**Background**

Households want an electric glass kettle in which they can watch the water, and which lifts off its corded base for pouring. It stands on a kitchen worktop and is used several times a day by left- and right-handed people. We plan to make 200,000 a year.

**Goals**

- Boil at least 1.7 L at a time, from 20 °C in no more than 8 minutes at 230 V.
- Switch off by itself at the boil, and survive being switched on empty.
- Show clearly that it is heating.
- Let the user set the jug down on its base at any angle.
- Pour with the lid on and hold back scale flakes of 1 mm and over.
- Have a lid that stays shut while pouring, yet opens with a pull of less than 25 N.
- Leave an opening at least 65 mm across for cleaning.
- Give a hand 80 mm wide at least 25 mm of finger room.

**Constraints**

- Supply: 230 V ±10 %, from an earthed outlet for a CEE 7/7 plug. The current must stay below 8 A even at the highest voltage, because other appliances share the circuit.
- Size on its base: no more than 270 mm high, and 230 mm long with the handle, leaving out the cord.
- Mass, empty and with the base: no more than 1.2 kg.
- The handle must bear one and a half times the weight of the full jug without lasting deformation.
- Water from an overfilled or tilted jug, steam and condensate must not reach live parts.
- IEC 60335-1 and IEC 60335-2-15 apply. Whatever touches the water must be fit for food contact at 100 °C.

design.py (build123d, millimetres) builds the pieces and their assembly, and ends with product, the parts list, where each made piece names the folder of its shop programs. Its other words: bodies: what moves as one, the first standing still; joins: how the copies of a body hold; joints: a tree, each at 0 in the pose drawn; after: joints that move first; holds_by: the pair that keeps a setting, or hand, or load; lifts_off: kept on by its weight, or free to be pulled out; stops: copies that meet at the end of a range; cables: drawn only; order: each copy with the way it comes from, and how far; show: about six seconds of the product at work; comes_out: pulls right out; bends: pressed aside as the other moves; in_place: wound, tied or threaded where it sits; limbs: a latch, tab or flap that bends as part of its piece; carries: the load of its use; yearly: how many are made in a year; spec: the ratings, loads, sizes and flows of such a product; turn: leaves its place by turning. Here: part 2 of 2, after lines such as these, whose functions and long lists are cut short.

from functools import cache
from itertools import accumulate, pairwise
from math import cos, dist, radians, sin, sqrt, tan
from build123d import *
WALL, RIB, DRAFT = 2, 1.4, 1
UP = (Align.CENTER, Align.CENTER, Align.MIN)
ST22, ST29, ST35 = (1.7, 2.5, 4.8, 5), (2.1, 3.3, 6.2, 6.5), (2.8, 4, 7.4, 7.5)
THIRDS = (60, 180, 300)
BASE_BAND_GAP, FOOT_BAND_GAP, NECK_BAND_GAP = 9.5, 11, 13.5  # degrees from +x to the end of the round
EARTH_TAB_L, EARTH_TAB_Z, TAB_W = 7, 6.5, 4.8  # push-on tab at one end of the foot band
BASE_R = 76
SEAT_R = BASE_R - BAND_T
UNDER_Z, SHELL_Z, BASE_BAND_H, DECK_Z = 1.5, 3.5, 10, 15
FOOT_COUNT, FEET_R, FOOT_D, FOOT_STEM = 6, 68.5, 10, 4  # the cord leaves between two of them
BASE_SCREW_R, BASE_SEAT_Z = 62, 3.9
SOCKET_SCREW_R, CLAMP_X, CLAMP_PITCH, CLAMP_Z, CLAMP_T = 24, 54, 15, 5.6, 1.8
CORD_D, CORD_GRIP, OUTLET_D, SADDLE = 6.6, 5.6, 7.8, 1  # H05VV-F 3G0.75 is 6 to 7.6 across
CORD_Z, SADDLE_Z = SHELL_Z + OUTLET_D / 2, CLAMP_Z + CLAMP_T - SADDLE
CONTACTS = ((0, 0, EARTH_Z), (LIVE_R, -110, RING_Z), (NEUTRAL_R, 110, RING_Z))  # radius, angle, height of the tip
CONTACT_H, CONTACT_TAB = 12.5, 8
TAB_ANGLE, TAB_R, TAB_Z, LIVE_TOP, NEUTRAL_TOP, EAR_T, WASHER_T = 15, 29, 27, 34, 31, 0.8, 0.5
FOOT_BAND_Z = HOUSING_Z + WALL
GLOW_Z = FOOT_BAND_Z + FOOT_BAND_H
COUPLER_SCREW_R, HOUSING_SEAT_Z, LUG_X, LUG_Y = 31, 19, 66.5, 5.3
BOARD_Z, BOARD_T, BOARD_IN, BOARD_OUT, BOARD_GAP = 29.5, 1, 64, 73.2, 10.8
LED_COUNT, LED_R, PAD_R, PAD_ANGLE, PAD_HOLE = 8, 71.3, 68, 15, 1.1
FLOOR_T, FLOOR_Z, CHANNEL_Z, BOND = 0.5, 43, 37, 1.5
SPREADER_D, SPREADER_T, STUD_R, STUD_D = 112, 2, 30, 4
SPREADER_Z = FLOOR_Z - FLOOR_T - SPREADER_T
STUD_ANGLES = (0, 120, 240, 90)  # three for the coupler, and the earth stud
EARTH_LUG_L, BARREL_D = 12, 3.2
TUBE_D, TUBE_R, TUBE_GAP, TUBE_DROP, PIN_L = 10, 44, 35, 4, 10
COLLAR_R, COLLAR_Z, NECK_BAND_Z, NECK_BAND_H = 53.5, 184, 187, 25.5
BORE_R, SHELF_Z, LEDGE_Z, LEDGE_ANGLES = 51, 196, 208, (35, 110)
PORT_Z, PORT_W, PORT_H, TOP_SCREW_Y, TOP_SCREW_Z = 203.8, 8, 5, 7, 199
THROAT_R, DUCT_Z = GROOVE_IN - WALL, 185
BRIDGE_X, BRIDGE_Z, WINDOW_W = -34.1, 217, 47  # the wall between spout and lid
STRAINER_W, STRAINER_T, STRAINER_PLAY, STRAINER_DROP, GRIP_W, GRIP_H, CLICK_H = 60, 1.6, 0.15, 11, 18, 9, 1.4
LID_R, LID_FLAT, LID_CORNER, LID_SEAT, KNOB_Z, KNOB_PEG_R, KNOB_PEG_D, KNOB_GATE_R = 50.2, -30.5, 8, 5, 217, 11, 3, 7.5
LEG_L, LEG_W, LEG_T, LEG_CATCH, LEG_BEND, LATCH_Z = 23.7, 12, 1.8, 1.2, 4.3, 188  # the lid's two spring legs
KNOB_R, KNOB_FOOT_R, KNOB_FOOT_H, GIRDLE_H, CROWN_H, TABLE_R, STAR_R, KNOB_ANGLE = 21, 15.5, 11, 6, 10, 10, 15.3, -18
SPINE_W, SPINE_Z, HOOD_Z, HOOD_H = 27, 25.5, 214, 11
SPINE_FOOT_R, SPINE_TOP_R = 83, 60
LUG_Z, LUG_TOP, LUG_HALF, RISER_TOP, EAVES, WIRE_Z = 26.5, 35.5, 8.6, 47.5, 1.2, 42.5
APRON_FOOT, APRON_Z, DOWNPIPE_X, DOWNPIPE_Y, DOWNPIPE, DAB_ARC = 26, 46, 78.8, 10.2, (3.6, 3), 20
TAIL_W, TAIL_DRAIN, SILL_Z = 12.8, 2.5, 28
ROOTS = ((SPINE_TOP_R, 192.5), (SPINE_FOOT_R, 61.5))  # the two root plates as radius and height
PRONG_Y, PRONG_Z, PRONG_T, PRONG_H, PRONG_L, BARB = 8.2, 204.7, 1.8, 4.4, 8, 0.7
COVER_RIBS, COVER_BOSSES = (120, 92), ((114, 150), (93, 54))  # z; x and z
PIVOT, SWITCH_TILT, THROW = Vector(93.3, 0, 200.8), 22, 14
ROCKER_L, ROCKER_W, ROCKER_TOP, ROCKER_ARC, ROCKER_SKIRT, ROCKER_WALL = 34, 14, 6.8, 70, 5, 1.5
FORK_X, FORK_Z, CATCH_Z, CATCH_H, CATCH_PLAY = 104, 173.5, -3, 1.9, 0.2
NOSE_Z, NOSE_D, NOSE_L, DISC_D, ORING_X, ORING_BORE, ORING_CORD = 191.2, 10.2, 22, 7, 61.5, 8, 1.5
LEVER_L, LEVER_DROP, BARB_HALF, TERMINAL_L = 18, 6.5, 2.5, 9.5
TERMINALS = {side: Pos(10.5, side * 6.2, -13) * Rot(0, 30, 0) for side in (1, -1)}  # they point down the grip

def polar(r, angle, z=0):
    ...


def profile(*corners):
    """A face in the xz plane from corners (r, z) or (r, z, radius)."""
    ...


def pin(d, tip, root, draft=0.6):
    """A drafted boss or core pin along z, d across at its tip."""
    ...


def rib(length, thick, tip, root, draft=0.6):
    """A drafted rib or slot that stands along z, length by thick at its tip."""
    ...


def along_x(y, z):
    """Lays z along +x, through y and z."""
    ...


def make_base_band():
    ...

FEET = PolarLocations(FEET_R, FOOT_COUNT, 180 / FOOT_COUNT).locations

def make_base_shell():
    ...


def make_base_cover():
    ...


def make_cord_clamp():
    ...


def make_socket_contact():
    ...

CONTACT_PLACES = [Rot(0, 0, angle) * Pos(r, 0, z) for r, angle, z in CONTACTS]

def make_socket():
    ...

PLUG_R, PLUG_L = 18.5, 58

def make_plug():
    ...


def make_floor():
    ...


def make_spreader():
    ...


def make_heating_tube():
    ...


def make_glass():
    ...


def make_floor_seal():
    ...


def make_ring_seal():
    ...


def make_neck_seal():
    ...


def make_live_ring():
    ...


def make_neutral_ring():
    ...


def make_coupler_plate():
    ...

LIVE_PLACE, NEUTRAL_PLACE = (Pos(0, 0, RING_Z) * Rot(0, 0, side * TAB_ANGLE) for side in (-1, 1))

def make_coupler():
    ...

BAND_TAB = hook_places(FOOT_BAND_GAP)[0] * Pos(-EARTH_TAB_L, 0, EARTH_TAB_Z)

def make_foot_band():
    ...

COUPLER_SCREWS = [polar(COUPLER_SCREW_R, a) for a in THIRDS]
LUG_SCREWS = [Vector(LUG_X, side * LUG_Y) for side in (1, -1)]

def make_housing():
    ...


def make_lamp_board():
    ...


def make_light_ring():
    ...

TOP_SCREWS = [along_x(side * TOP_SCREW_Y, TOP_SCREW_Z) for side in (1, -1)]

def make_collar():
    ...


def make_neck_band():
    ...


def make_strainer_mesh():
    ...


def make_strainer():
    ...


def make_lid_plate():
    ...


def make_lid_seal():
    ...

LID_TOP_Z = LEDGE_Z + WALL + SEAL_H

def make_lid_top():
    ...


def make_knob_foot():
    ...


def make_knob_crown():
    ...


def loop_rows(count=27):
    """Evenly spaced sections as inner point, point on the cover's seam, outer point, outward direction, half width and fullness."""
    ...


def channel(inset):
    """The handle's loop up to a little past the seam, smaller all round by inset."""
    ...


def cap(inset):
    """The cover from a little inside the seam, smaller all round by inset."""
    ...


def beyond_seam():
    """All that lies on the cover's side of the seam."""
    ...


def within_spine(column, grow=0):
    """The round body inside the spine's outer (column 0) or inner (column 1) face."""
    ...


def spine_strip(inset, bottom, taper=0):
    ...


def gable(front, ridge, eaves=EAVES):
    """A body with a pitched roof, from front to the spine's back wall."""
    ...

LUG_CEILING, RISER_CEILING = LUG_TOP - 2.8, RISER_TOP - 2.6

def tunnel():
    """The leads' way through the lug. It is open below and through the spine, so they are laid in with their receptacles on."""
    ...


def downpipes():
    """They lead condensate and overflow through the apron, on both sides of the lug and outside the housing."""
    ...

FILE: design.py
def lug():
    """The box that carries the housing on two screws."""
    with BuildPart() as part:
        add(gable(LUG_X - LUG_HALF + LUG_Y, LUG_TOP))
        fillet(part.edges().filter_by(Axis.Z).group_by(Axis.X)[0], 3)
        add(gable(BOARD_OUT - 1, GLOW_Z - 0.35, 0.1) - Solid.make_cylinder(BOARD_OUT + 0.3, GLOW_Z))  # dam: it fills the housing's notch up to the light ring
        add(gable(BASE_R + 0.3, RISER_TOP) - within_spine(1))
        with Locations(LUG_SCREWS):
            add(pin(ST29[2], HOUSING_SEAT_Z + WALL, LUG_Z))
            add(pin(ST29[0], LUG_CEILING, HOUSING_SEAT_Z + WALL), mode=Mode.SUBTRACT)
    return part.part

@cache
def make_handle():
    with BuildPart() as groove:  # behind the spine, for condensate and overflow
        add(spine_strip(WALL - 0.5, SPINE_Z - 5, 0.6))
        add(within_spine(0, -WALL), mode=Mode.INTERSECT)
    with BuildPart() as room:
        add(channel(WALL))
        add(within_spine(0, -1), mode=Mode.SUBTRACT)
        for plate, z in ROOTS:  # flat faces of the two root plates
            with Locations((plate + 0.1, 0, z)):
                Box(10, 40, 50, align=(Align.MAX, Align.CENTER, Align.CENTER), mode=Mode.SUBTRACT)
    with BuildPart() as loop:
        add(channel(0))
        add([beyond_seam(), within_spine(0, -1.7)], mode=Mode.SUBTRACT)
        add(room.part, mode=Mode.SUBTRACT)
    with BuildPart() as part:
        add(spine_strip(0, SPINE_Z))
        add(within_spine(0), mode=Mode.INTERSECT)
        fillet([e for e in part.edges() if e.bounding_box().min.X > SPINE_TOP_R - 3 and e.bounding_box().min.Z > SPINE_Z + 0.2 and abs(e.center().Y) + e.center().Z / HOOD_Z > 0.9], 1.2)
        add(loop.part)
        add(groove.part, mode=Mode.SUBTRACT)
        # ledges beside the steam duct keep the spent steam from rising to the prongs
        with Locations([along_x(side * 9.1, DUCT_Z + RIB / 2) for side in (1, -1)]):
            add(rib(RIB - 0.2, 6.6, BORE_R, SPINE_TOP_R - 1.7))
        with Locations((BASE_R, 0, APRON_FOOT)):  # apron: it closes the groove toward the housing's notch, and its foot drips below the notch
            Box(2 * (SPINE_FOOT_R - WALL - BASE_R), SPINE_W - WALL, APRON_Z - APRON_FOOT, align=UP)
        add(within_spine(1), mode=Mode.SUBTRACT)
        with Locations(along_x(0, NOSE_Z)):  # socket for the switch's nose
            add(pin(NOSE_D + 2 * RIB, ORING_X + 3.5, SPINE_TOP_R))
            add(pin(NOSE_D + 0.1, SPINE_TOP_R - 2.6, ORING_X + 3.5), mode=Mode.SUBTRACT)
        # holes in the upper root plate for the screws and the cover's prongs
        with BuildSketch(Plane.YZ.offset(SPINE_TOP_R - 3)):
            with Locations([(side * TOP_SCREW_Y, TOP_SCREW_Z) for side in (1, -1)]):
                Circle(ST29[1] / 2)
        extrude(amount=4, mode=Mode.SUBTRACT)
        for x, reach in ((-1.5, 0.1), (1, BARB + 0.3)):  # stepped, with room for the prong to bend
            inner = PRONG_Y - PRONG_T - BARB - 0.1
            with Locations([(SPINE_TOP_R + x, side * (inner + PRONG_Y + reach) / 2, PRONG_Z) for side in (1, -1)]):
                Box(4, PRONG_Y + reach - inner, PRONG_H + 0.4, mode=Mode.SUBTRACT)
        # bosses for the switch and the cover
        for x, z, depth in ((FORK_X, FORK_Z, 12), *((x, z, 10) for x, z in COVER_BOSSES)):
            add((along_x(0, z) * pin(ST29[2], x, SPINE_FOOT_R - 1)) & channel(WALL / 2))
            add(along_x(0, z) * pin(ST29[0], x - depth, x), mode=Mode.SUBTRACT)
        add(lug())
        add([tunnel(), *downpipes()], mode=Mode.SUBTRACT)
    return part.part


ON_PIVOT = Pos(PIVOT) * Rot(0, SWITCH_TILT - THROW / 2, 0)


def rocker_window():
    with BuildPart() as part:
        with BuildSketch(Plane(PIVOT).offset(-14)):
            with Locations((-0.6, 0)):  # the rocker's skirt swings forward
                RectangleRounded(ROCKER_L * cos(radians(SWITCH_TILT)) + 2.6, ROCKER_W + 0.8, 6.6)
        extrude(amount=60, taper=-0.6)
    return part.part


def prongs():
    """The pair of snap prongs at the top of the cover; they stand free for PRONG_L, and their barbs catch behind the root plate."""
    catch, root, free = sqrt((SPINE_TOP_R - WALL) ** 2 - (PRONG_Y + BARB) ** 2) - CATCH_PLAY, SPINE_TOP_R + 28, SPINE_TOP_R + PRONG_L
    tip, shoulder, low, high, inner = catch - 2.2, SPINE_TOP_R - 0.7, PRONG_Z - PRONG_H / 2, PRONG_Z + PRONG_H / 2, PRONG_Y - PRONG_T
    with BuildPart() as part:
        with BuildSketch(Plane.XY.offset(PRONG_Z)):
            Polygon((tip, inner), (root, inner - 0.35), (root, PRONG_Y + BARB + 0.35), (shoulder, PRONG_Y + BARB + 0.05), (shoulder, PRONG_Y), (catch, PRONG_Y),
                    (catch, PRONG_Y + BARB), (catch - 0.4, PRONG_Y + BARB), (tip, PRONG_Y - 0.3), align=None)
        extrude(amount=9, both=True)
        extrude(profile((tip, low + 0.05), (root, low - 0.3), (root, PRONG_Z + 8), (free, PRONG_Z + 8), (free, high + 0.05), (tip, high - 0.07)), 10, both=True, mode=Mode.INTERSECT)
        mirror(about=Plane.XZ)
        add(beyond_seam() - cap(WALL / 2), mode=Mode.SUBTRACT)
    return part.part


COVER_SCREWS = [Pos(x + WALL, 0, 0) * along_x(0, z) for x, z in COVER_BOSSES]


def cover_tail():
    """It closes the back of the lug's tunnel and is its floor, so that no finger reaches the leads."""
    inner, outer, front, floor = SPINE_FOOT_R - 1.5, SPINE_FOOT_R + 0.5, SEAT_R + 0.2, SPINE_Z + RIB
    with BuildPart() as part:
        revolve(profile((front, SPINE_Z + 0.1), (outer, SPINE_Z), (outer, WIRE_Z), (inner, WIRE_Z), (inner, floor + 0.1, 1), (front, floor)), Axis.Z)
        add(along_x(0, SPINE_Z) * rib(2 * WIRE_Z, TAIL_W, outer, BOARD_OUT, -0.6), mode=Mode.INTERSECT)
        with Locations([along_x(side * TAIL_W / 2, SPINE_Z) for side in (1, -1)]):  # drains in its corners, beside the leads and below the housing's sill
            add(rib(4 * RIB, 2 * TAIL_DRAIN, SEAT_R + TAIL_DRAIN, BOARD_OUT), mode=Mode.SUBTRACT)
    return part.part


def make_handle_cover():
    with BuildPart() as ribs:  # they reach into the channel and centre the cover
        with Locations([along_x(0, z) for z in COVER_RIBS]):
            add(rib(RIB - 0.3, SPINE_W, 110, 130))
        add(cap(WALL / 2), mode=Mode.INTERSECT)
        add(beyond_seam() + channel(WALL + 0.15), mode=Mode.INTERSECT)
    with BuildPart() as part:
        add(cap(0))
        add(beyond_seam(), mode=Mode.INTERSECT)
        add(within_spine(0, 0.25), mode=Mode.SUBTRACT)
        add(cover_tail())
        add(cap(WALL), mode=Mode.SUBTRACT)
        add(ribs.part)
        add(prongs())
        for place in COVER_SCREWS:  # wells for the two screws, so that only a tool uncovers the wiring
            add(place * pin(ST29[3] + 2 * RIB, -WALL, 20) - (beyond_seam() - cap(WALL / 2)))
            add([place * pin(ST29[3], 0, 22), place * pin(ST29[1], -WALL, 0)], mode=Mode.SUBTRACT)
        add(rocker_window(), mode=Mode.SUBTRACT)
    return part.part


def rocker_body(inset):
    with BuildPart() as part:
        with BuildSketch(Plane.XY.offset(-ROCKER_SKIRT)):
            SlotOverall(ROCKER_L - 2 * inset, ROCKER_W - 2 * inset)
        extrude(amount=ROCKER_SKIRT + ROCKER_TOP + 1, taper=DRAFT)
        with Locations((0, 0, ROCKER_TOP - ROCKER_ARC)):
            Cylinder(ROCKER_ARC - inset, 2 * ROCKER_W, rotation=(90, 0, 0), mode=Mode.INTERSECT)
        fillet(part.faces().sort_by(Axis.Z)[-1].edges(), 3 - inset)
    return part.part


def make_rocker():
    with BuildPart() as ribs:  # they bear on the lever's shoulders
        with GridLocations(LEVER_L - 4, 0, 2, 1):
            add(rib(1, ROCKER_W, 0, ROCKER_TOP))
        add(rocker_body(ROCKER_WALL / 2), mode=Mode.INTERSECT)
    with BuildPart() as part:
        add(rocker_body(0))
        add(rocker_body(ROCKER_WALL), mode=Mode.SUBTRACT)
        add(ribs.part)
        with Locations((0, 0, CATCH_Z - CATCH_PLAY)):  # windows for the lever's barbs
            Box(2 * BARB_HALF + 0.4, 2 * ROCKER_W, CATCH_H + 2 * CATCH_PLAY, align=UP, mode=Mode.SUBTRACT)
    return part.part


def make_switch_lever():
    half, toe = ROCKER_W / 2 - ROCKER_WALL - 0.2, LEVER_L / 2
    with BuildPart() as part:
        extrude(profile((-toe, -LEVER_DROP), (toe, -LEVER_DROP), (toe, 0), (toe - 3, 0), (3, 3.8), (-3, 3.8), (3 - toe, 0), (-toe, 0)), half, both=True)
        with BuildSketch(Plane.YZ):
            Polygon((-half - BARB, CATCH_Z), (half + BARB, CATCH_Z), (half, CATCH_Z + CATCH_H), (-half, CATCH_Z + CATCH_H), align=None)
        extrude(amount=BARB_HALF, both=True)
        with Locations((0, 0, -LEVER_DROP)):
            Box(7.4, 4.4, LEVER_DROP + 2.8, align=UP, mode=Mode.SUBTRACT)
        Cylinder(1, 5, rotation=(90, 0, 0))
    return part.part


def make_steam_switch():
    deck = LEVER_L / 2 * sin(radians(THROW / 2)) + LEVER_DROP * cos(radians(THROW / 2))  # the lever's toes stop on it
    with BuildPart() as part:  # origin on the lever's pivot
        with Locations(Rot(0, SWITCH_TILT, 0)):
            with Locations((-2, 0, -deck - 5.5)):
                Box(28, 15, 11)
            with Locations((0, 0, -deck / 2)):
                Box(5, 4, deck)
            with Locations(*TERMINALS.values()):
                Box(TERMINAL_L, 0.8, TAB_W, align=(Align.MIN, Align.CENTER, Align.CENTER))  # push-on tabs 4.8 x 0.8
        Cylinder(2.5, 4, rotation=(90, 0, 0))
        Cylinder(1.05, 4, rotation=(90, 0, 0), mode=Mode.SUBTRACT)
        # the nose carries the bimetal disc out into the steam duct, and a pin inside it passes the snap on
        face, near, far = SPINE_TOP_R - WALL, ORING_X - 0.7 * ORING_CORD, ORING_X + 0.7 * ORING_CORD
        nose = profile((0, face - 1), (DISC_D / 2, face - 1), (DISC_D / 2, face), (NOSE_D / 2, face), (NOSE_D / 2, near), (ORING_BORE / 2, near), (ORING_BORE / 2, far),
                       (NOSE_D / 2, far), (NOSE_D / 2, face + NOSE_L), (0, face + NOSE_L))
        revolve(Pos(-PIVOT) * along_x(0, NOSE_Z) * nose, Axis(Vector(0, 0, NOSE_Z) - PIVOT, (1, 0, 0)))
        extrude(profile((FORK_X, FORK_Z - 3.5), (FORK_X + WALL, FORK_Z - 3.5), (FORK_X + WALL, FORK_Z + 7), (FORK_X - 8, FORK_Z + 7), (FORK_X - 8, FORK_Z + 5),
                        (FORK_X, FORK_Z + 5)).moved(Pos(-PIVOT)), 3.5, both=True)
        with Locations(Pos(-PIVOT) * along_x(0, FORK_Z) * Pos(0, 0, FORK_X)):
            Cylinder(ST29[1] / 2, WALL, align=UP, mode=Mode.SUBTRACT)
    return part.part


# ---------------------------------------------------------------- standard parts
def make_screw(d, length):
    head, high = {2.2: (4.2, 1.8), 2.9: (5.5, 2.4), 3.5: (6.6, 2.9)}[d]
    with BuildPart() as part:
        revolve(profile((0, -length), (0.1 * d, -length), (d / 2, 0.8 * d - length), (d / 2, 0), (head / 2, 0), (head / 2, high, high / 2), (0, high)), Axis.Z)
        with Locations((0, 0, high)):
            for turn in (0, 90):
                Box(d, d / 5, high, rotation=(0, 0, turn), mode=Mode.SUBTRACT)
    return part.part


def make_stud():
    with BuildPart() as part:  # self-clinching; its flush, ribbed head is left off
        Cylinder(STUD_D / 2, 10, align=UP)
    return part.part


def make_earth_lug():
    with BuildPart() as part:  # DIN 46234 4-1
        Cylinder(4, EAR_T, align=UP)
        Box(EARTH_LUG_L, 2.4, EAR_T, align=(Align.MIN, Align.CENTER, Align.MIN))
        Hole(2.15)
        with Locations((EARTH_LUG_L - 2.5, 0, BARREL_D / 2)):
            Cylinder(BARREL_D / 2, 5, rotation=(0, 90, 0))
    return part.part


def make_lock_washer():
    with BuildPart() as part:  # drawn pressed flat
        Cylinder(4, WASHER_T, align=UP)
        Hole(2.15)
        with PolarLocations(4, 11):
            Box(2, 0.4, 2 * WASHER_T, mode=Mode.SUBTRACT)
    return part.part


def make_switch_seal():
    with BuildPart() as part:
        Torus((ORING_BORE + ORING_CORD) / 2, ORING_CORD / 2)
    return part.part


def make_nut():
    with BuildPart() as part:
        with BuildSketch():
            RegularPolygon(3.5, 6, major_radius=False)
            Circle(STUD_D / 2, mode=Mode.SUBTRACT)
        extrude(amount=3.2)
    return part.part

def make_foot():
    neck = SHELL_Z - UNDER_Z
    with BuildPart() as part:  # its barbed stem is pushed through the cover
        revolve(profile((0, -UNDER_Z), (FOOT_D / 2, -UNDER_Z, 0.8), (FOOT_D / 2, 0), (FOOT_STEM / 2, 0), (FOOT_STEM / 2, neck), (FOOT_STEM / 2 + 0.6, neck),
                        (FOOT_STEM / 2 - 0.6, neck + 2.5), (0, neck + 2.5)), Axis.Z)
    return part.part


FLIP = Rot(180, 0, 0)
KNOB_PLACE = Pos(0, 0, KNOB_Z) * Rot(0, 0, KNOB_ANGLE)

STRAINER_PLACE = Pos(BRIDGE_X - STRAINER_PLAY, 0, SHELF_Z)
EARTH_LUG_PLACE = Pos(polar(STUD_R, STUD_ANGLES[-1], SPREADER_Z)) * FLIP
ON_BASE = Rot(0, 0, -9)  # the jug may stand on the base at any angle
PLUG_AT = Vector(380, 90, PLUG_R)

# Wiring: live -> coupler -> steam switch -> heating tube -> coupler -> neutral, with the lamp board across the tube;
# earth -> coupler plate -> spreader and floor, and from the earth stud to the foot band
# The cores are 0.75 mm2 (the lamp's 0.25); the push-on receptacles at their ends are left off
X, Y, Z = Vector(1, 0, 0), Vector(0, 1, 0), Vector(0, 0, 1)
CORD_END = Vector(CLAMP_X - 8, 0, SADDLE_Z + CORD_GRIP / 2)


def cable(body, d, finish, *stations):
    """A cable through points (a direction is worked out) or pairs of point and direction."""
    points = [Vector(s[0] if len(s) == 2 else s) for s in stations]
    ways = [Vector(s[1]) if len(s) == 2 else points[min(k + 1, len(points) - 1)] - points[max(k - 1, 0)] for k, s in enumerate(stations)]
    place = Plane(ON_BASE if body == "base" else Location())
    return {"d": d, "finish": finish, "through": [[body, list(place.from_local_coords(p)), list(place.from_local_coords(w).normalized())] for p, w in zip(points, ways)]}


def tube_pin(side):
    return (Rot(0, 0, side * TUBE_GAP) * Pos(TUBE_R, -side * PIN_L, SPREADER_Z - TUBE_DROP)).position


def down_the_handle(side):
    """From a tab of the steam switch down the channel, past the cover's bosses and through the lug, with a drip loop in front of the housing's sill."""
    tab = Pos(PIVOT) * Rot(0, SWITCH_TILT, 0) * TERMINALS[side] * Pos(TERMINAL_L, 0)
    grip = [tuple(inner + (seam - inner) * 0.7 + Y * side * 6.2) for inner, seam, *_ in loop_rows()[10:23:3]]
    x, y = SPINE_FOOT_R - WALL - 1, side * 1.05
    return [(tab.position, tab.x_axis.direction), *grip, (89, side * 5, WIRE_Z + 5), ((SPINE_FOOT_R - 0.5, y, WIRE_Z), (-3, 0, -1)), ((x, y, WIRE_Z - 3), -Z),
            ((x, y, LUG_Z + 4), -Z), ((x - 2.2, y, SILL_Z + 0.3), -X), ((BOARD_OUT, y, LUG_Z + 4), -X), ((LUG_X - 4, y, LUG_Z + 4), -X)]


def coupler_tab(side):
    """Into a tab of the coupler, straight for the length of a sleeved receptacle."""
    return [(polar(r, side * TAB_ANGLE, TAB_Z), -polar(1, side * TAB_ANGLE)) for r in (TAB_R + 13, TAB_R)]


def core(finish, contact, *stations):
    r, angle, z = CONTACTS[contact]
    return cable("base", 2, finish, (CORD_END, -X), *stations, (polar(r + CONTACT_TAB, angle, z - CONTACT_H), -polar(1, angle)))


cables = [
    # the cord is 0.75 m long, of which 0.5 m is drawn
    cable("base", CORD_D, "black rubber", (CORD_END, X), ((CLAMP_X + 4, 0, CORD_END.Z), X), ((SEAT_R - 6, 0, CORD_Z), X), ((BASE_R + 1, 0, CORD_Z), X),
          (104, -3.5, 5), *[(x, y, CORD_D / 2) for x, y in ((132, -6), (160, -1), (188, 15), (220, 47), (250, 94), (297, 164), (335, 195))],
          (372, 175, 6), ((PLUG_AT.X, 120, PLUG_R - 1), -Y), (PLUG_AT, -Y)),
    # the earth core is the longest and lies in a free bight over the neutral: it parts last if the cord slips in its clamp (IEC 60335-1, 27.3)
    core("green plastic", 0, ((39, 7, 11.5), Y), ((39, 28, 11), Y), ((32, 35, 11), -X), ((25, 28, 11), -Y), ((25, 7, 5.5), -Y), ((18, 0, 5), -X)),
    core("brown plastic", 1, (36, -8, 8), (28, -24, 7), (12, -32, 6), (-7, -26, 5.5)),
    core("blue plastic", 2, (36, 8, 8), (28, 24, 7), (12, 32, 6), (-8, 28, 5.5)),
    cable("jug", 2, "white silicone", *down_the_handle(1), (55, -1, 27), (49, -10, 26), *coupler_tab(-1)),
    cable("jug", 2, "white silicone", *down_the_handle(-1), (51, -7, 33), (tube_pin(-1), polar(1, -TUBE_GAP - 90))),
    cable("jug", 2, "white silicone", (tube_pin(1), polar(1, TUBE_GAP - 90)), (48, 9, 35), (51, 7, 30), (47, 11, TAB_Z), *coupler_tab(1)),
    # the lead to the foot band hangs in a loop, so that it can be connected before the housing goes on
    *[cable("jug", 1.3, "red silicone", (tube_pin(side), polar(1, side * (TUBE_GAP - 90))), (49, side * 13, 35), (58, side * 16, 34),
            (polar(PAD_R, side * PAD_ANGLE, BOARD_Z + BOARD_T), -Z)) for side in (1, -1)],
    cable("jug", 2, "green silicone", ((EARTH_LUG_PLACE * Pos(EARTH_LUG_L, 0, BARREL_D / 2)).position, X), (19, 30, 36), (22, 30.5, 29), (29, 35, 23), (43, 33, 22), (54, 15, 23),
          ((Pos(0, 0, FOOT_BAND_Z) * BAND_TAB).position, polar(1, FOOT_BAND_GAP))),
]

if __name__ == "__main__":
    small_screw, base_screw, screw, long_screw = make_screw(2.2, 6.5), make_screw(2.9, 8), make_screw(2.9, 9.5), make_screw(2.9, 13)
    stud, washer, nut, foot, contact = make_stud(), make_lock_washer(), make_nut(), make_foot(), make_socket_contact()
    assembly = Compound(children=[
        ON_BASE * make_base_shell(),  # Base shell-1
        ON_BASE * make_base_cover(),  # Base cover-1
        ON_BASE * Pos(0, 0, SHELL_Z) * make_base_band(),  # Base band-1
        ON_BASE * make_socket(),  # Socket-1
        *[ON_BASE * place * contact for place in CONTACT_PLACES],  # Socket contact
        ON_BASE * Pos(CLAMP_X, 0, CLAMP_Z) * make_cord_clamp(),  # Cord clamp-1
        *[ON_BASE * Pos(polar(SOCKET_SCREW_R, a, CLAMP_Z)) * FLIP * small_screw for a in THIRDS],  # Socket screw
        *[ON_BASE * Pos(CLAMP_X, side * CLAMP_PITCH / 2, CLAMP_Z) * FLIP * small_screw for side in (1, -1)],  # Clamp screw
        *[ON_BASE * Pos(polar(BASE_SCREW_R, a, BASE_SEAT_Z)) * FLIP * base_screw for a in THIRDS],  # Base screw
        *[ON_BASE * place * Pos(0, 0, UNDER_Z) * foot for place in FEET],  # Foot
        ON_BASE * Pos(PLUG_AT) * Rot(90, 0, 0) * Rot(0, 0, 90) * make_plug(),  # Plug-1
        Location() * make_floor(),  # Floor-1
        Pos(0, 0, SPREADER_Z) * make_spreader(),  # Spreader-1
        Pos(0, 0, SPREADER_Z) * make_heating_tube(),  # Heating tube-1
        *[Pos(polar(STUD_R, a, SPREADER_Z + SPREADER_T)) * FLIP * stud for a in STUD_ANGLES],  # Stud
        Location() * make_glass(),  # Glass-1
        Location() * make_floor_seal(),  # Floor seal-1
        Location() * make_neck_seal(),  # Neck seal-1
        Location() * make_ring_seal(),  # Ring seal-1
        Location() * make_coupler(),  # Coupler-1
        Pos(0, 0, SPREADER_Z) * make_coupler_plate(),  # Coupler plate-1
        LIVE_PLACE * make_live_ring(),  # Live ring-1
        NEUTRAL_PLACE * make_neutral_ring(),  # Neutral ring-1
        EARTH_LUG_PLACE * make_earth_lug(),  # Earth lug-1
        *[Pos(polar(STUD_R, a, SPREADER_Z - EAR_T)) * FLIP * washer for a in STUD_ANGLES],  # Lock washer
        *[Pos(polar(STUD_R, a, SPREADER_Z - EAR_T - WASHER_T)) * FLIP * nut for a in STUD_ANGLES],  # Nut
        Location() * make_housing(),  # Housing-1
        Pos(0, 0, FOOT_BAND_Z) * make_foot_band(),  # Foot band-1
        Pos(0, 0, BOARD_Z) * make_lamp_board(),  # Lamp board-1
        Pos(0, 0, GLOW_Z) * make_light_ring(),  # Light ring-1
        *[Pos(at + Z * HOUSING_SEAT_Z) * FLIP * screw for at in COUPLER_SCREWS],  # Housing screw
        *[Pos(at + Z * HOUSING_SEAT_Z) * FLIP * long_screw for at in LUG_SCREWS],  # Lug screw
        Location() * make_collar(),  # Collar-1
        Pos(0, 0, NECK_BAND_Z) * make_neck_band(),  # Neck band-1
        STRAINER_PLACE * make_strainer(),  # Strainer-1
        STRAINER_PLACE * make_strainer_mesh(),  # Strainer mesh-1
        Location() * make_handle(),  # Handle-1
        *[place * Pos(0, 0, SPINE_TOP_R + 0.1) * screw for place in TOP_SCREWS],  # Handle screw
        Pos(PIVOT) * make_steam_switch(),  # Steam switch-1
        ON_PIVOT * make_switch_lever(),  # Switch lever-1
        Pos(ORING_X, 0, 0) * along_x(0, NOSE_Z) * make_switch_seal(),  # Switch seal-1
        Pos(FORK_X + WALL, 0, 0) * along_x(0, FORK_Z) * screw,  # Switch screw-1
        Location() * make_handle_cover(),  # Handle cover-1
        *[place * screw for place in COVER_SCREWS],  # Cover screw
        ON_PIVOT * make_rocker(),  # Rocker-1
        Pos(0, 0, LEDGE_Z) * make_lid_plate(),  # Lid plate-1
        Pos(0, 0, LEDGE_Z + WALL) * make_lid_seal(),  # Lid seal-1
        Pos(0, 0, LID_TOP_Z) * make_lid_top(),  # Lid top-1
        KNOB_PLACE * make_knob_foot(),  # Knob foot-1
        KNOB_PLACE * Pos(0, 0, KNOB_FOOT_H) * make_knob_crown(),  # Knob crown-1
        Pos(0, 0, LEDGE_Z + LID_SEAT) * FLIP * make_screw(3.5, 25),  # Knob screw-1
    ])


def made(name, material, finish, **words):
    return {name: {"folder": name.lower().replace(" ", "_"), "material": material, "finish": finish, **words}}


def bought(name, what, finish=None, material=None, **words):
    return {name: {"bought": what, **({"finish": finish, "material": material} if finish else {}), **words}}


def copies(name, count):
    return [f"{name}-{k + 1}" for k in range(count)]


def put(names, way=None, travel=40):
    return {"put": names.split(", ") if isinstance(names, str) else names, **({"from": list(way), "travel": travel} if way else {})}


BLACK, STEEL = "black plastic", "stainless steel 304"
COUPLER = "kettle coupler 250 V 13 A with dry-boil thermostats and thermal fuse"
SOCKET = "kettle base socket 250 V 13 A, three poles"
SWITCH = "kettle steam switch 250 V 13 A with bimetal thermostat"
ADHESIVE = "food-grade neutral-cure RTV silicone adhesive"
coupler_parts = ["Coupler-1", "Coupler plate-1", "Live ring-1", "Neutral ring-1"]
LEGS = {"near leg": -1, "far leg": 1}
LEGS_IN, LEGS_OUT = dict.fromkeys(LEGS, LEG_BEND), dict.fromkeys(LEGS, 0)
lid_parts = ["Lid plate-1", "Lid seal-1", "Lid top-1", "Knob foot-1", "Knob crown-1", "Knob screw-1"]

product = {
    "name": "Cordless ribbed glass kettle",
    "yearly": 200000,
    "pieces": {
        **made("Base shell", "PP V0", BLACK), **made("Base cover", "PP V0", BLACK), **made("Cord clamp", "PA6-GF30 V0", BLACK), **made("Housing", "PP V0", BLACK),
        **made("Base band", STEEL, "stainless steel", flexible=True), **made("Foot band", STEEL, "stainless steel", flexible=True),
        **made("Neck band", STEEL, "stainless steel", flexible=True),
        **made("Floor", STEEL, "stainless steel"), **made("Spreader", "aluminium 3003 brazing sheet", "aluminium"),
        **made("Lamp board", "FR4", "white plastic"), **made("Light ring", "PC", "clear"),
        **made("Collar", "PP", BLACK), **made("Strainer", "PP", BLACK, flexible=True), **made("Handle", "PP V0", BLACK), **made("Handle cover", "PP V0", BLACK), **made("Rocker", "PP V0", BLACK),
        **made("Lid plate", "PP", BLACK), **made("Lid top", "PP", BLACK), **made("Lid seal", "silicone", "grey rubber"),
        **made("Knob foot", "ABS", "chrome"), **made("Knob crown", "ABS", "chrome"),
        **bought("Glass", "ribbed borosilicate glass body 156 x 154", "clear", "glass", grams=340),
        **bought("Floor seal", ADHESIVE, "white rubber", "silicone"), **bought("Neck seal", ADHESIVE, "white rubber", "silicone"),
        **bought("Ring seal", ADHESIVE, "white rubber", "silicone"), **bought("Switch seal", "ORING 8x1.5", "black rubber", "rubber EPDM"),
        **bought("Strainer mesh", "woven stainless filter mesh 0.25 x 0.1, cut to size", "stainless steel", STEEL, grams=0.4),
        **bought("Heating tube", "tubular heating element 230 V 1500 W, aluminium sheath", "aluminium", "aluminium 3003-H14", grams=45),
        **bought("Coupler", COUPLER, BLACK, "PA6-GF30 V0", grams=25), **bought("Coupler plate", COUPLER, "zinc steel", "steel DC01"),
        **bought("Live ring", COUPLER, "brass", "brass C260"), **bought("Neutral ring", COUPLER, "brass", "brass C260"),
        **bought("Socket", SOCKET, BLACK, "PA6-GF30 V0", grams=15), **bought("Socket contact", SOCKET, "copper", "phosphor bronze"),
        **bought("Steam switch", SWITCH, "white plastic", "PA6-GF30 V0", grams=9), **bought("Switch lever", SWITCH, BLACK, "PA6-GF30 V0", grams=2),
        **bought("Plug", "earthed mains plug CEE 7/7 250 V 16 A on cord H05VV-F 3G0.75", BLACK, "PVC", grams=45),
        **bought("Socket screw", "TAPPING 2.2x6.5"), **bought("Clamp screw", "TAPPING 2.2x6.5"), **bought("Base screw", "TAPPING 2.9x8"),
        **bought("Housing screw", "TAPPING 2.9x9.5"), **bought("Handle screw", "TAPPING 2.9x9.5", "stainless steel", STEEL),
        **bought("Lug screw", "TAPPING 2.9x13", "stainless steel", STEEL), **bought("Cover screw", "TAPPING 2.9x9.5", "stainless steel", STEEL),
        **bought("Switch screw", "TAPPING 2.9x9.5", "stainless steel", STEEL), **bought("Knob screw", "TAPPING 3.5x25", "stainless steel", STEEL),
        **bought("Stud", "STUD M4x10", "stainless steel", STEEL), **bought("Nut", "ISO4032 M4"), **bought("Earth lug", "crimp ring terminal DIN 46234 4-1, nickel plated", "nickel", "copper"),
        **bought("Lock washer", "serrated lock washer DIN 6798 A 4.3", "stainless steel", "stainless spring steel 301"), **bought("Foot", "push-in rubber foot 10 x 1.5 for a 4 mm hole", "black rubber", "rubber"),
    },
    "bodies": {
        "base": ["Base shell-1"],
        "jug": ["Glass-1", "Floor-1", "Spreader-1", "Heating tube-1", "Floor seal-1", "Neck seal-1", "Collar-1", "Neck band-1", "Housing-1", "Foot band-1", "Lamp board-1",
                "Light ring-1", "Ring seal-1", "Handle-1", "Handle cover-1", "Steam switch-1", "Switch seal-1", "Switch screw-1", *coupler_parts, *copies("Stud", 4), *copies("Nut", 4),
                *copies("Lock washer", 4), "Earth lug-1", *copies("Housing screw", 3), *copies("Lug screw", 2), *copies("Handle screw", 2), *copies("Cover screw", 2)],
        "lid": lid_parts,
        "strainer": ["Strainer-1", "Strainer mesh-1"],
        "rocker": ["Switch lever-1", "Rocker-1"],
    },
    "joins": [
        ["Spreader-1", "Floor-1", "braze"], ["Heating tube-1", "Spreader-1", "braze"],  # in one furnace run, aluminium-silicon filler
        *[[stud, "Spreader-1", "press"] for stud in copies("Stud", 4)],  # clinched, then trapped by the floor and wetted by the same braze
        ["Floor seal-1", "Floor-1", "glue"], ["Floor seal-1", "Glass-1", "glue"], ["Ring seal-1", "Glass-1", "glue"], ["Ring seal-1", "Light ring-1", "glue"],
        ["Neck seal-1", "Glass-1", "glue"], ["Neck seal-1", "Collar-1", "glue"],  # the collar's groove is flame treated first
        ["Strainer-1", "Strainer mesh-1", "overmould"],
        ["Neck band-1", "Collar-1", "snap"], ["Handle cover-1", "Handle-1", "snap"], ["Rocker-1", "Switch lever-1", "snap"],
        *[[foot, "Base cover-1", "snap"] for foot in copies("Foot", FOOT_COUNT)],
    ],
    "joints": [
        # the jug's weight keeps it on the base
        {"name": "dock", "type": "turn-slide", "on": "base", "moves": "jug", "at": [0, 0, DECK_Z], "axis": [0, 0, 1], "range": {"slide": [0, 60], "turn": [-180, 180]}, "lifts_off": True, "holds_by": "hand"},
        {"name": "lid", "type": "slide", "on": "jug", "moves": "lid", "at": [0, 0, LEDGE_Z], "axis": [0, 0, 1], "range": [0, 50], "comes_out": True, "after": LEGS_IN,
         "holds_by": ["Lid plate-1", "Collar-1"]},
        {"name": "strainer", "type": "slide", "on": "jug", "moves": "strainer", "at": [BRIDGE_X, 0, SHELF_Z], "axis": [0, 0, 1], "range": [0, 40], "comes_out": True, "after": {**LEGS_IN, "lid": 50},
         "holds_by": ["Strainer-1", "Collar-1"]},
        {"name": "switch", "type": "hinge", "on": "jug", "moves": "rocker", "at": list(PIVOT), "axis": [0, 1, 0], "range": [0, THROW], "holds_by": ["Switch lever-1", "Steam switch-1"]},
    ],
    "stops": [{"joint": "switch", "at": at, "between": ["Switch lever-1", "Steam switch-1"]} for at in (0, THROW)]
    + [{"joint": "lid", "at": 0, "between": ["Lid plate-1", "Collar-1"]}],
    "limbs": [{"name": name, "of": "Lid plate-1", "box": [[-LEG_W, side * THROAT_R - 5, -LEG_L - 1], [LEG_W, side * THROAT_R + 5, -0.5]],
               "at": [0, side * (THROAT_R - 0.3 - LEG_T / 2), LEDGE_Z - 0.5], "axis": [-side, 0, 0], "range": [0, LEG_BEND]} for name, side in LEGS.items()],
    "bends": [["Lid seal-1", "Collar-1"], ["Strainer-1", "Collar-1"]],  # the bore folds the seal's lip, and the bridge bows the strainer's frame
    "cables": cables,
    "order": [
        put("Base shell-1"), put("Base band-1", -Z), put(["Socket-1", *copies("Socket contact", 3)], -Z), put(copies("Socket screw", 3), -Z),
        put("Plug-1", X),  # it comes moulded on the cord, which is laid in from below
        put("Cord clamp-1", -Z), put(copies("Clamp screw", 2), -Z), put("Base cover-1", -Z), put(copies("Base screw", 3), -Z), put(copies("Foot", FOOT_COUNT), -Z),
        {"group": "jug", "steps": [
            {"group": "heater", "steps": [put("Spreader-1"), put(copies("Stud", 4), Z), put("Floor-1", Z), put("Heating tube-1", -Z)]}, put("@heater"),
            put("Glass-1", Z), {**put("Floor seal-1"), "in_place": "poured"},  # the bead is laid first, and a jig sets the glass in it to height
            {"group": "neck", "steps": [put("Collar-1"), put("Neck band-1", -Z)]}, put("@neck", Z), {**put("Neck seal-1"), "in_place": "poured"},
            put(coupler_parts, -Z), put("Earth lug-1", -Z), put(copies("Lock washer", 4), -Z), put(copies("Nut", 4), -Z),
            put("Light ring-1", -Z), {**put("Ring seal-1"), "in_place": "poured"},  # the handle goes on and the housing sets the ring while its bead is wet
            put("Handle-1", X), put(copies("Handle screw", 2), X, 70),
            {"group": "switch", "steps": [put("Steam switch-1, Switch lever-1"), put("Switch seal-1", -X, 10)]}, put("@switch", X, 70), put("Switch screw-1", X),
            put("Lamp board-1", -Z), {"group": "bottom", "steps": [put("Housing-1"), put("Foot band-1", Z)]}, put("@bottom", -Z),
            put(copies("Housing screw", 3) + copies("Lug screw", 2), -Z), put("Handle cover-1", X, 70), put(copies("Cover screw", 2), X),
            put("Rocker-1", ON_PIVOT.z_axis.direction, 20),
            {"group": "strainer", "steps": [put("Strainer mesh-1"), put("Strainer-1", X, 10)]}, put("@strainer", Z, 50),  # moulded together
            {"group": "lid", "steps": [put("Lid plate-1"), put("Lid seal-1", Z), put("Lid top-1", Z), put("Knob foot-1", Z), put("Knob crown-1", Z), put("Knob screw-1", -Z)]},
            put("@lid", Z, 60)]},
        put("@jug", Z),
    ],
    "show": [
        {"move": {"switch": THROW}, "seconds": 0.3}, {"move": LEGS_IN, "seconds": 0.1}, {"move": {"lid": 50}, "seconds": 0.7},
        {"move": {"lid": 0}, "seconds": 0.7}, {"move": LEGS_OUT, "seconds": 0.1},
        {"move": {"switch": 0}, "seconds": 0.3}, {"light": True, "seconds": 1.5}, {"move": {"switch": THROW}, "light": False, "seconds": 0.3},
        {"move": {"dock.slide": 50}, "seconds": 0.8}, {"move": {"dock.turn": -90}, "seconds": 0.8}, {"move": {"dock.slide": 0}, "seconds": 0.8},
    ],
    "carries": [{"on": ["Floor-1"], "newtons": 18}],  # 1.8 L of water
    "spec": {
        "volts": 230, "watts": 1500, "size": [None, None, 244], "grams": 1050, "hot": {"Heating tube-1": 180},
        "flows": [{"of": "water", "bar": 0.02, "in": [0, 0, FLOOR_Z + 20], "out": [-62, 0, 222], "bore": 1.5},
                  {"of": "steam", "bar": 0.001, "in": [0, 0, COLLAR_Z], "out": [COLLAR_R + WALL, 0, DUCT_Z + 1], "bore": 3}],
        "loads": [{"on": "Handle-1", "newtons": 45, "way": [0, 0, 1], "at": [110, 0, 130]}, {"joint": "switch", "newtons": 8}],
    },
}
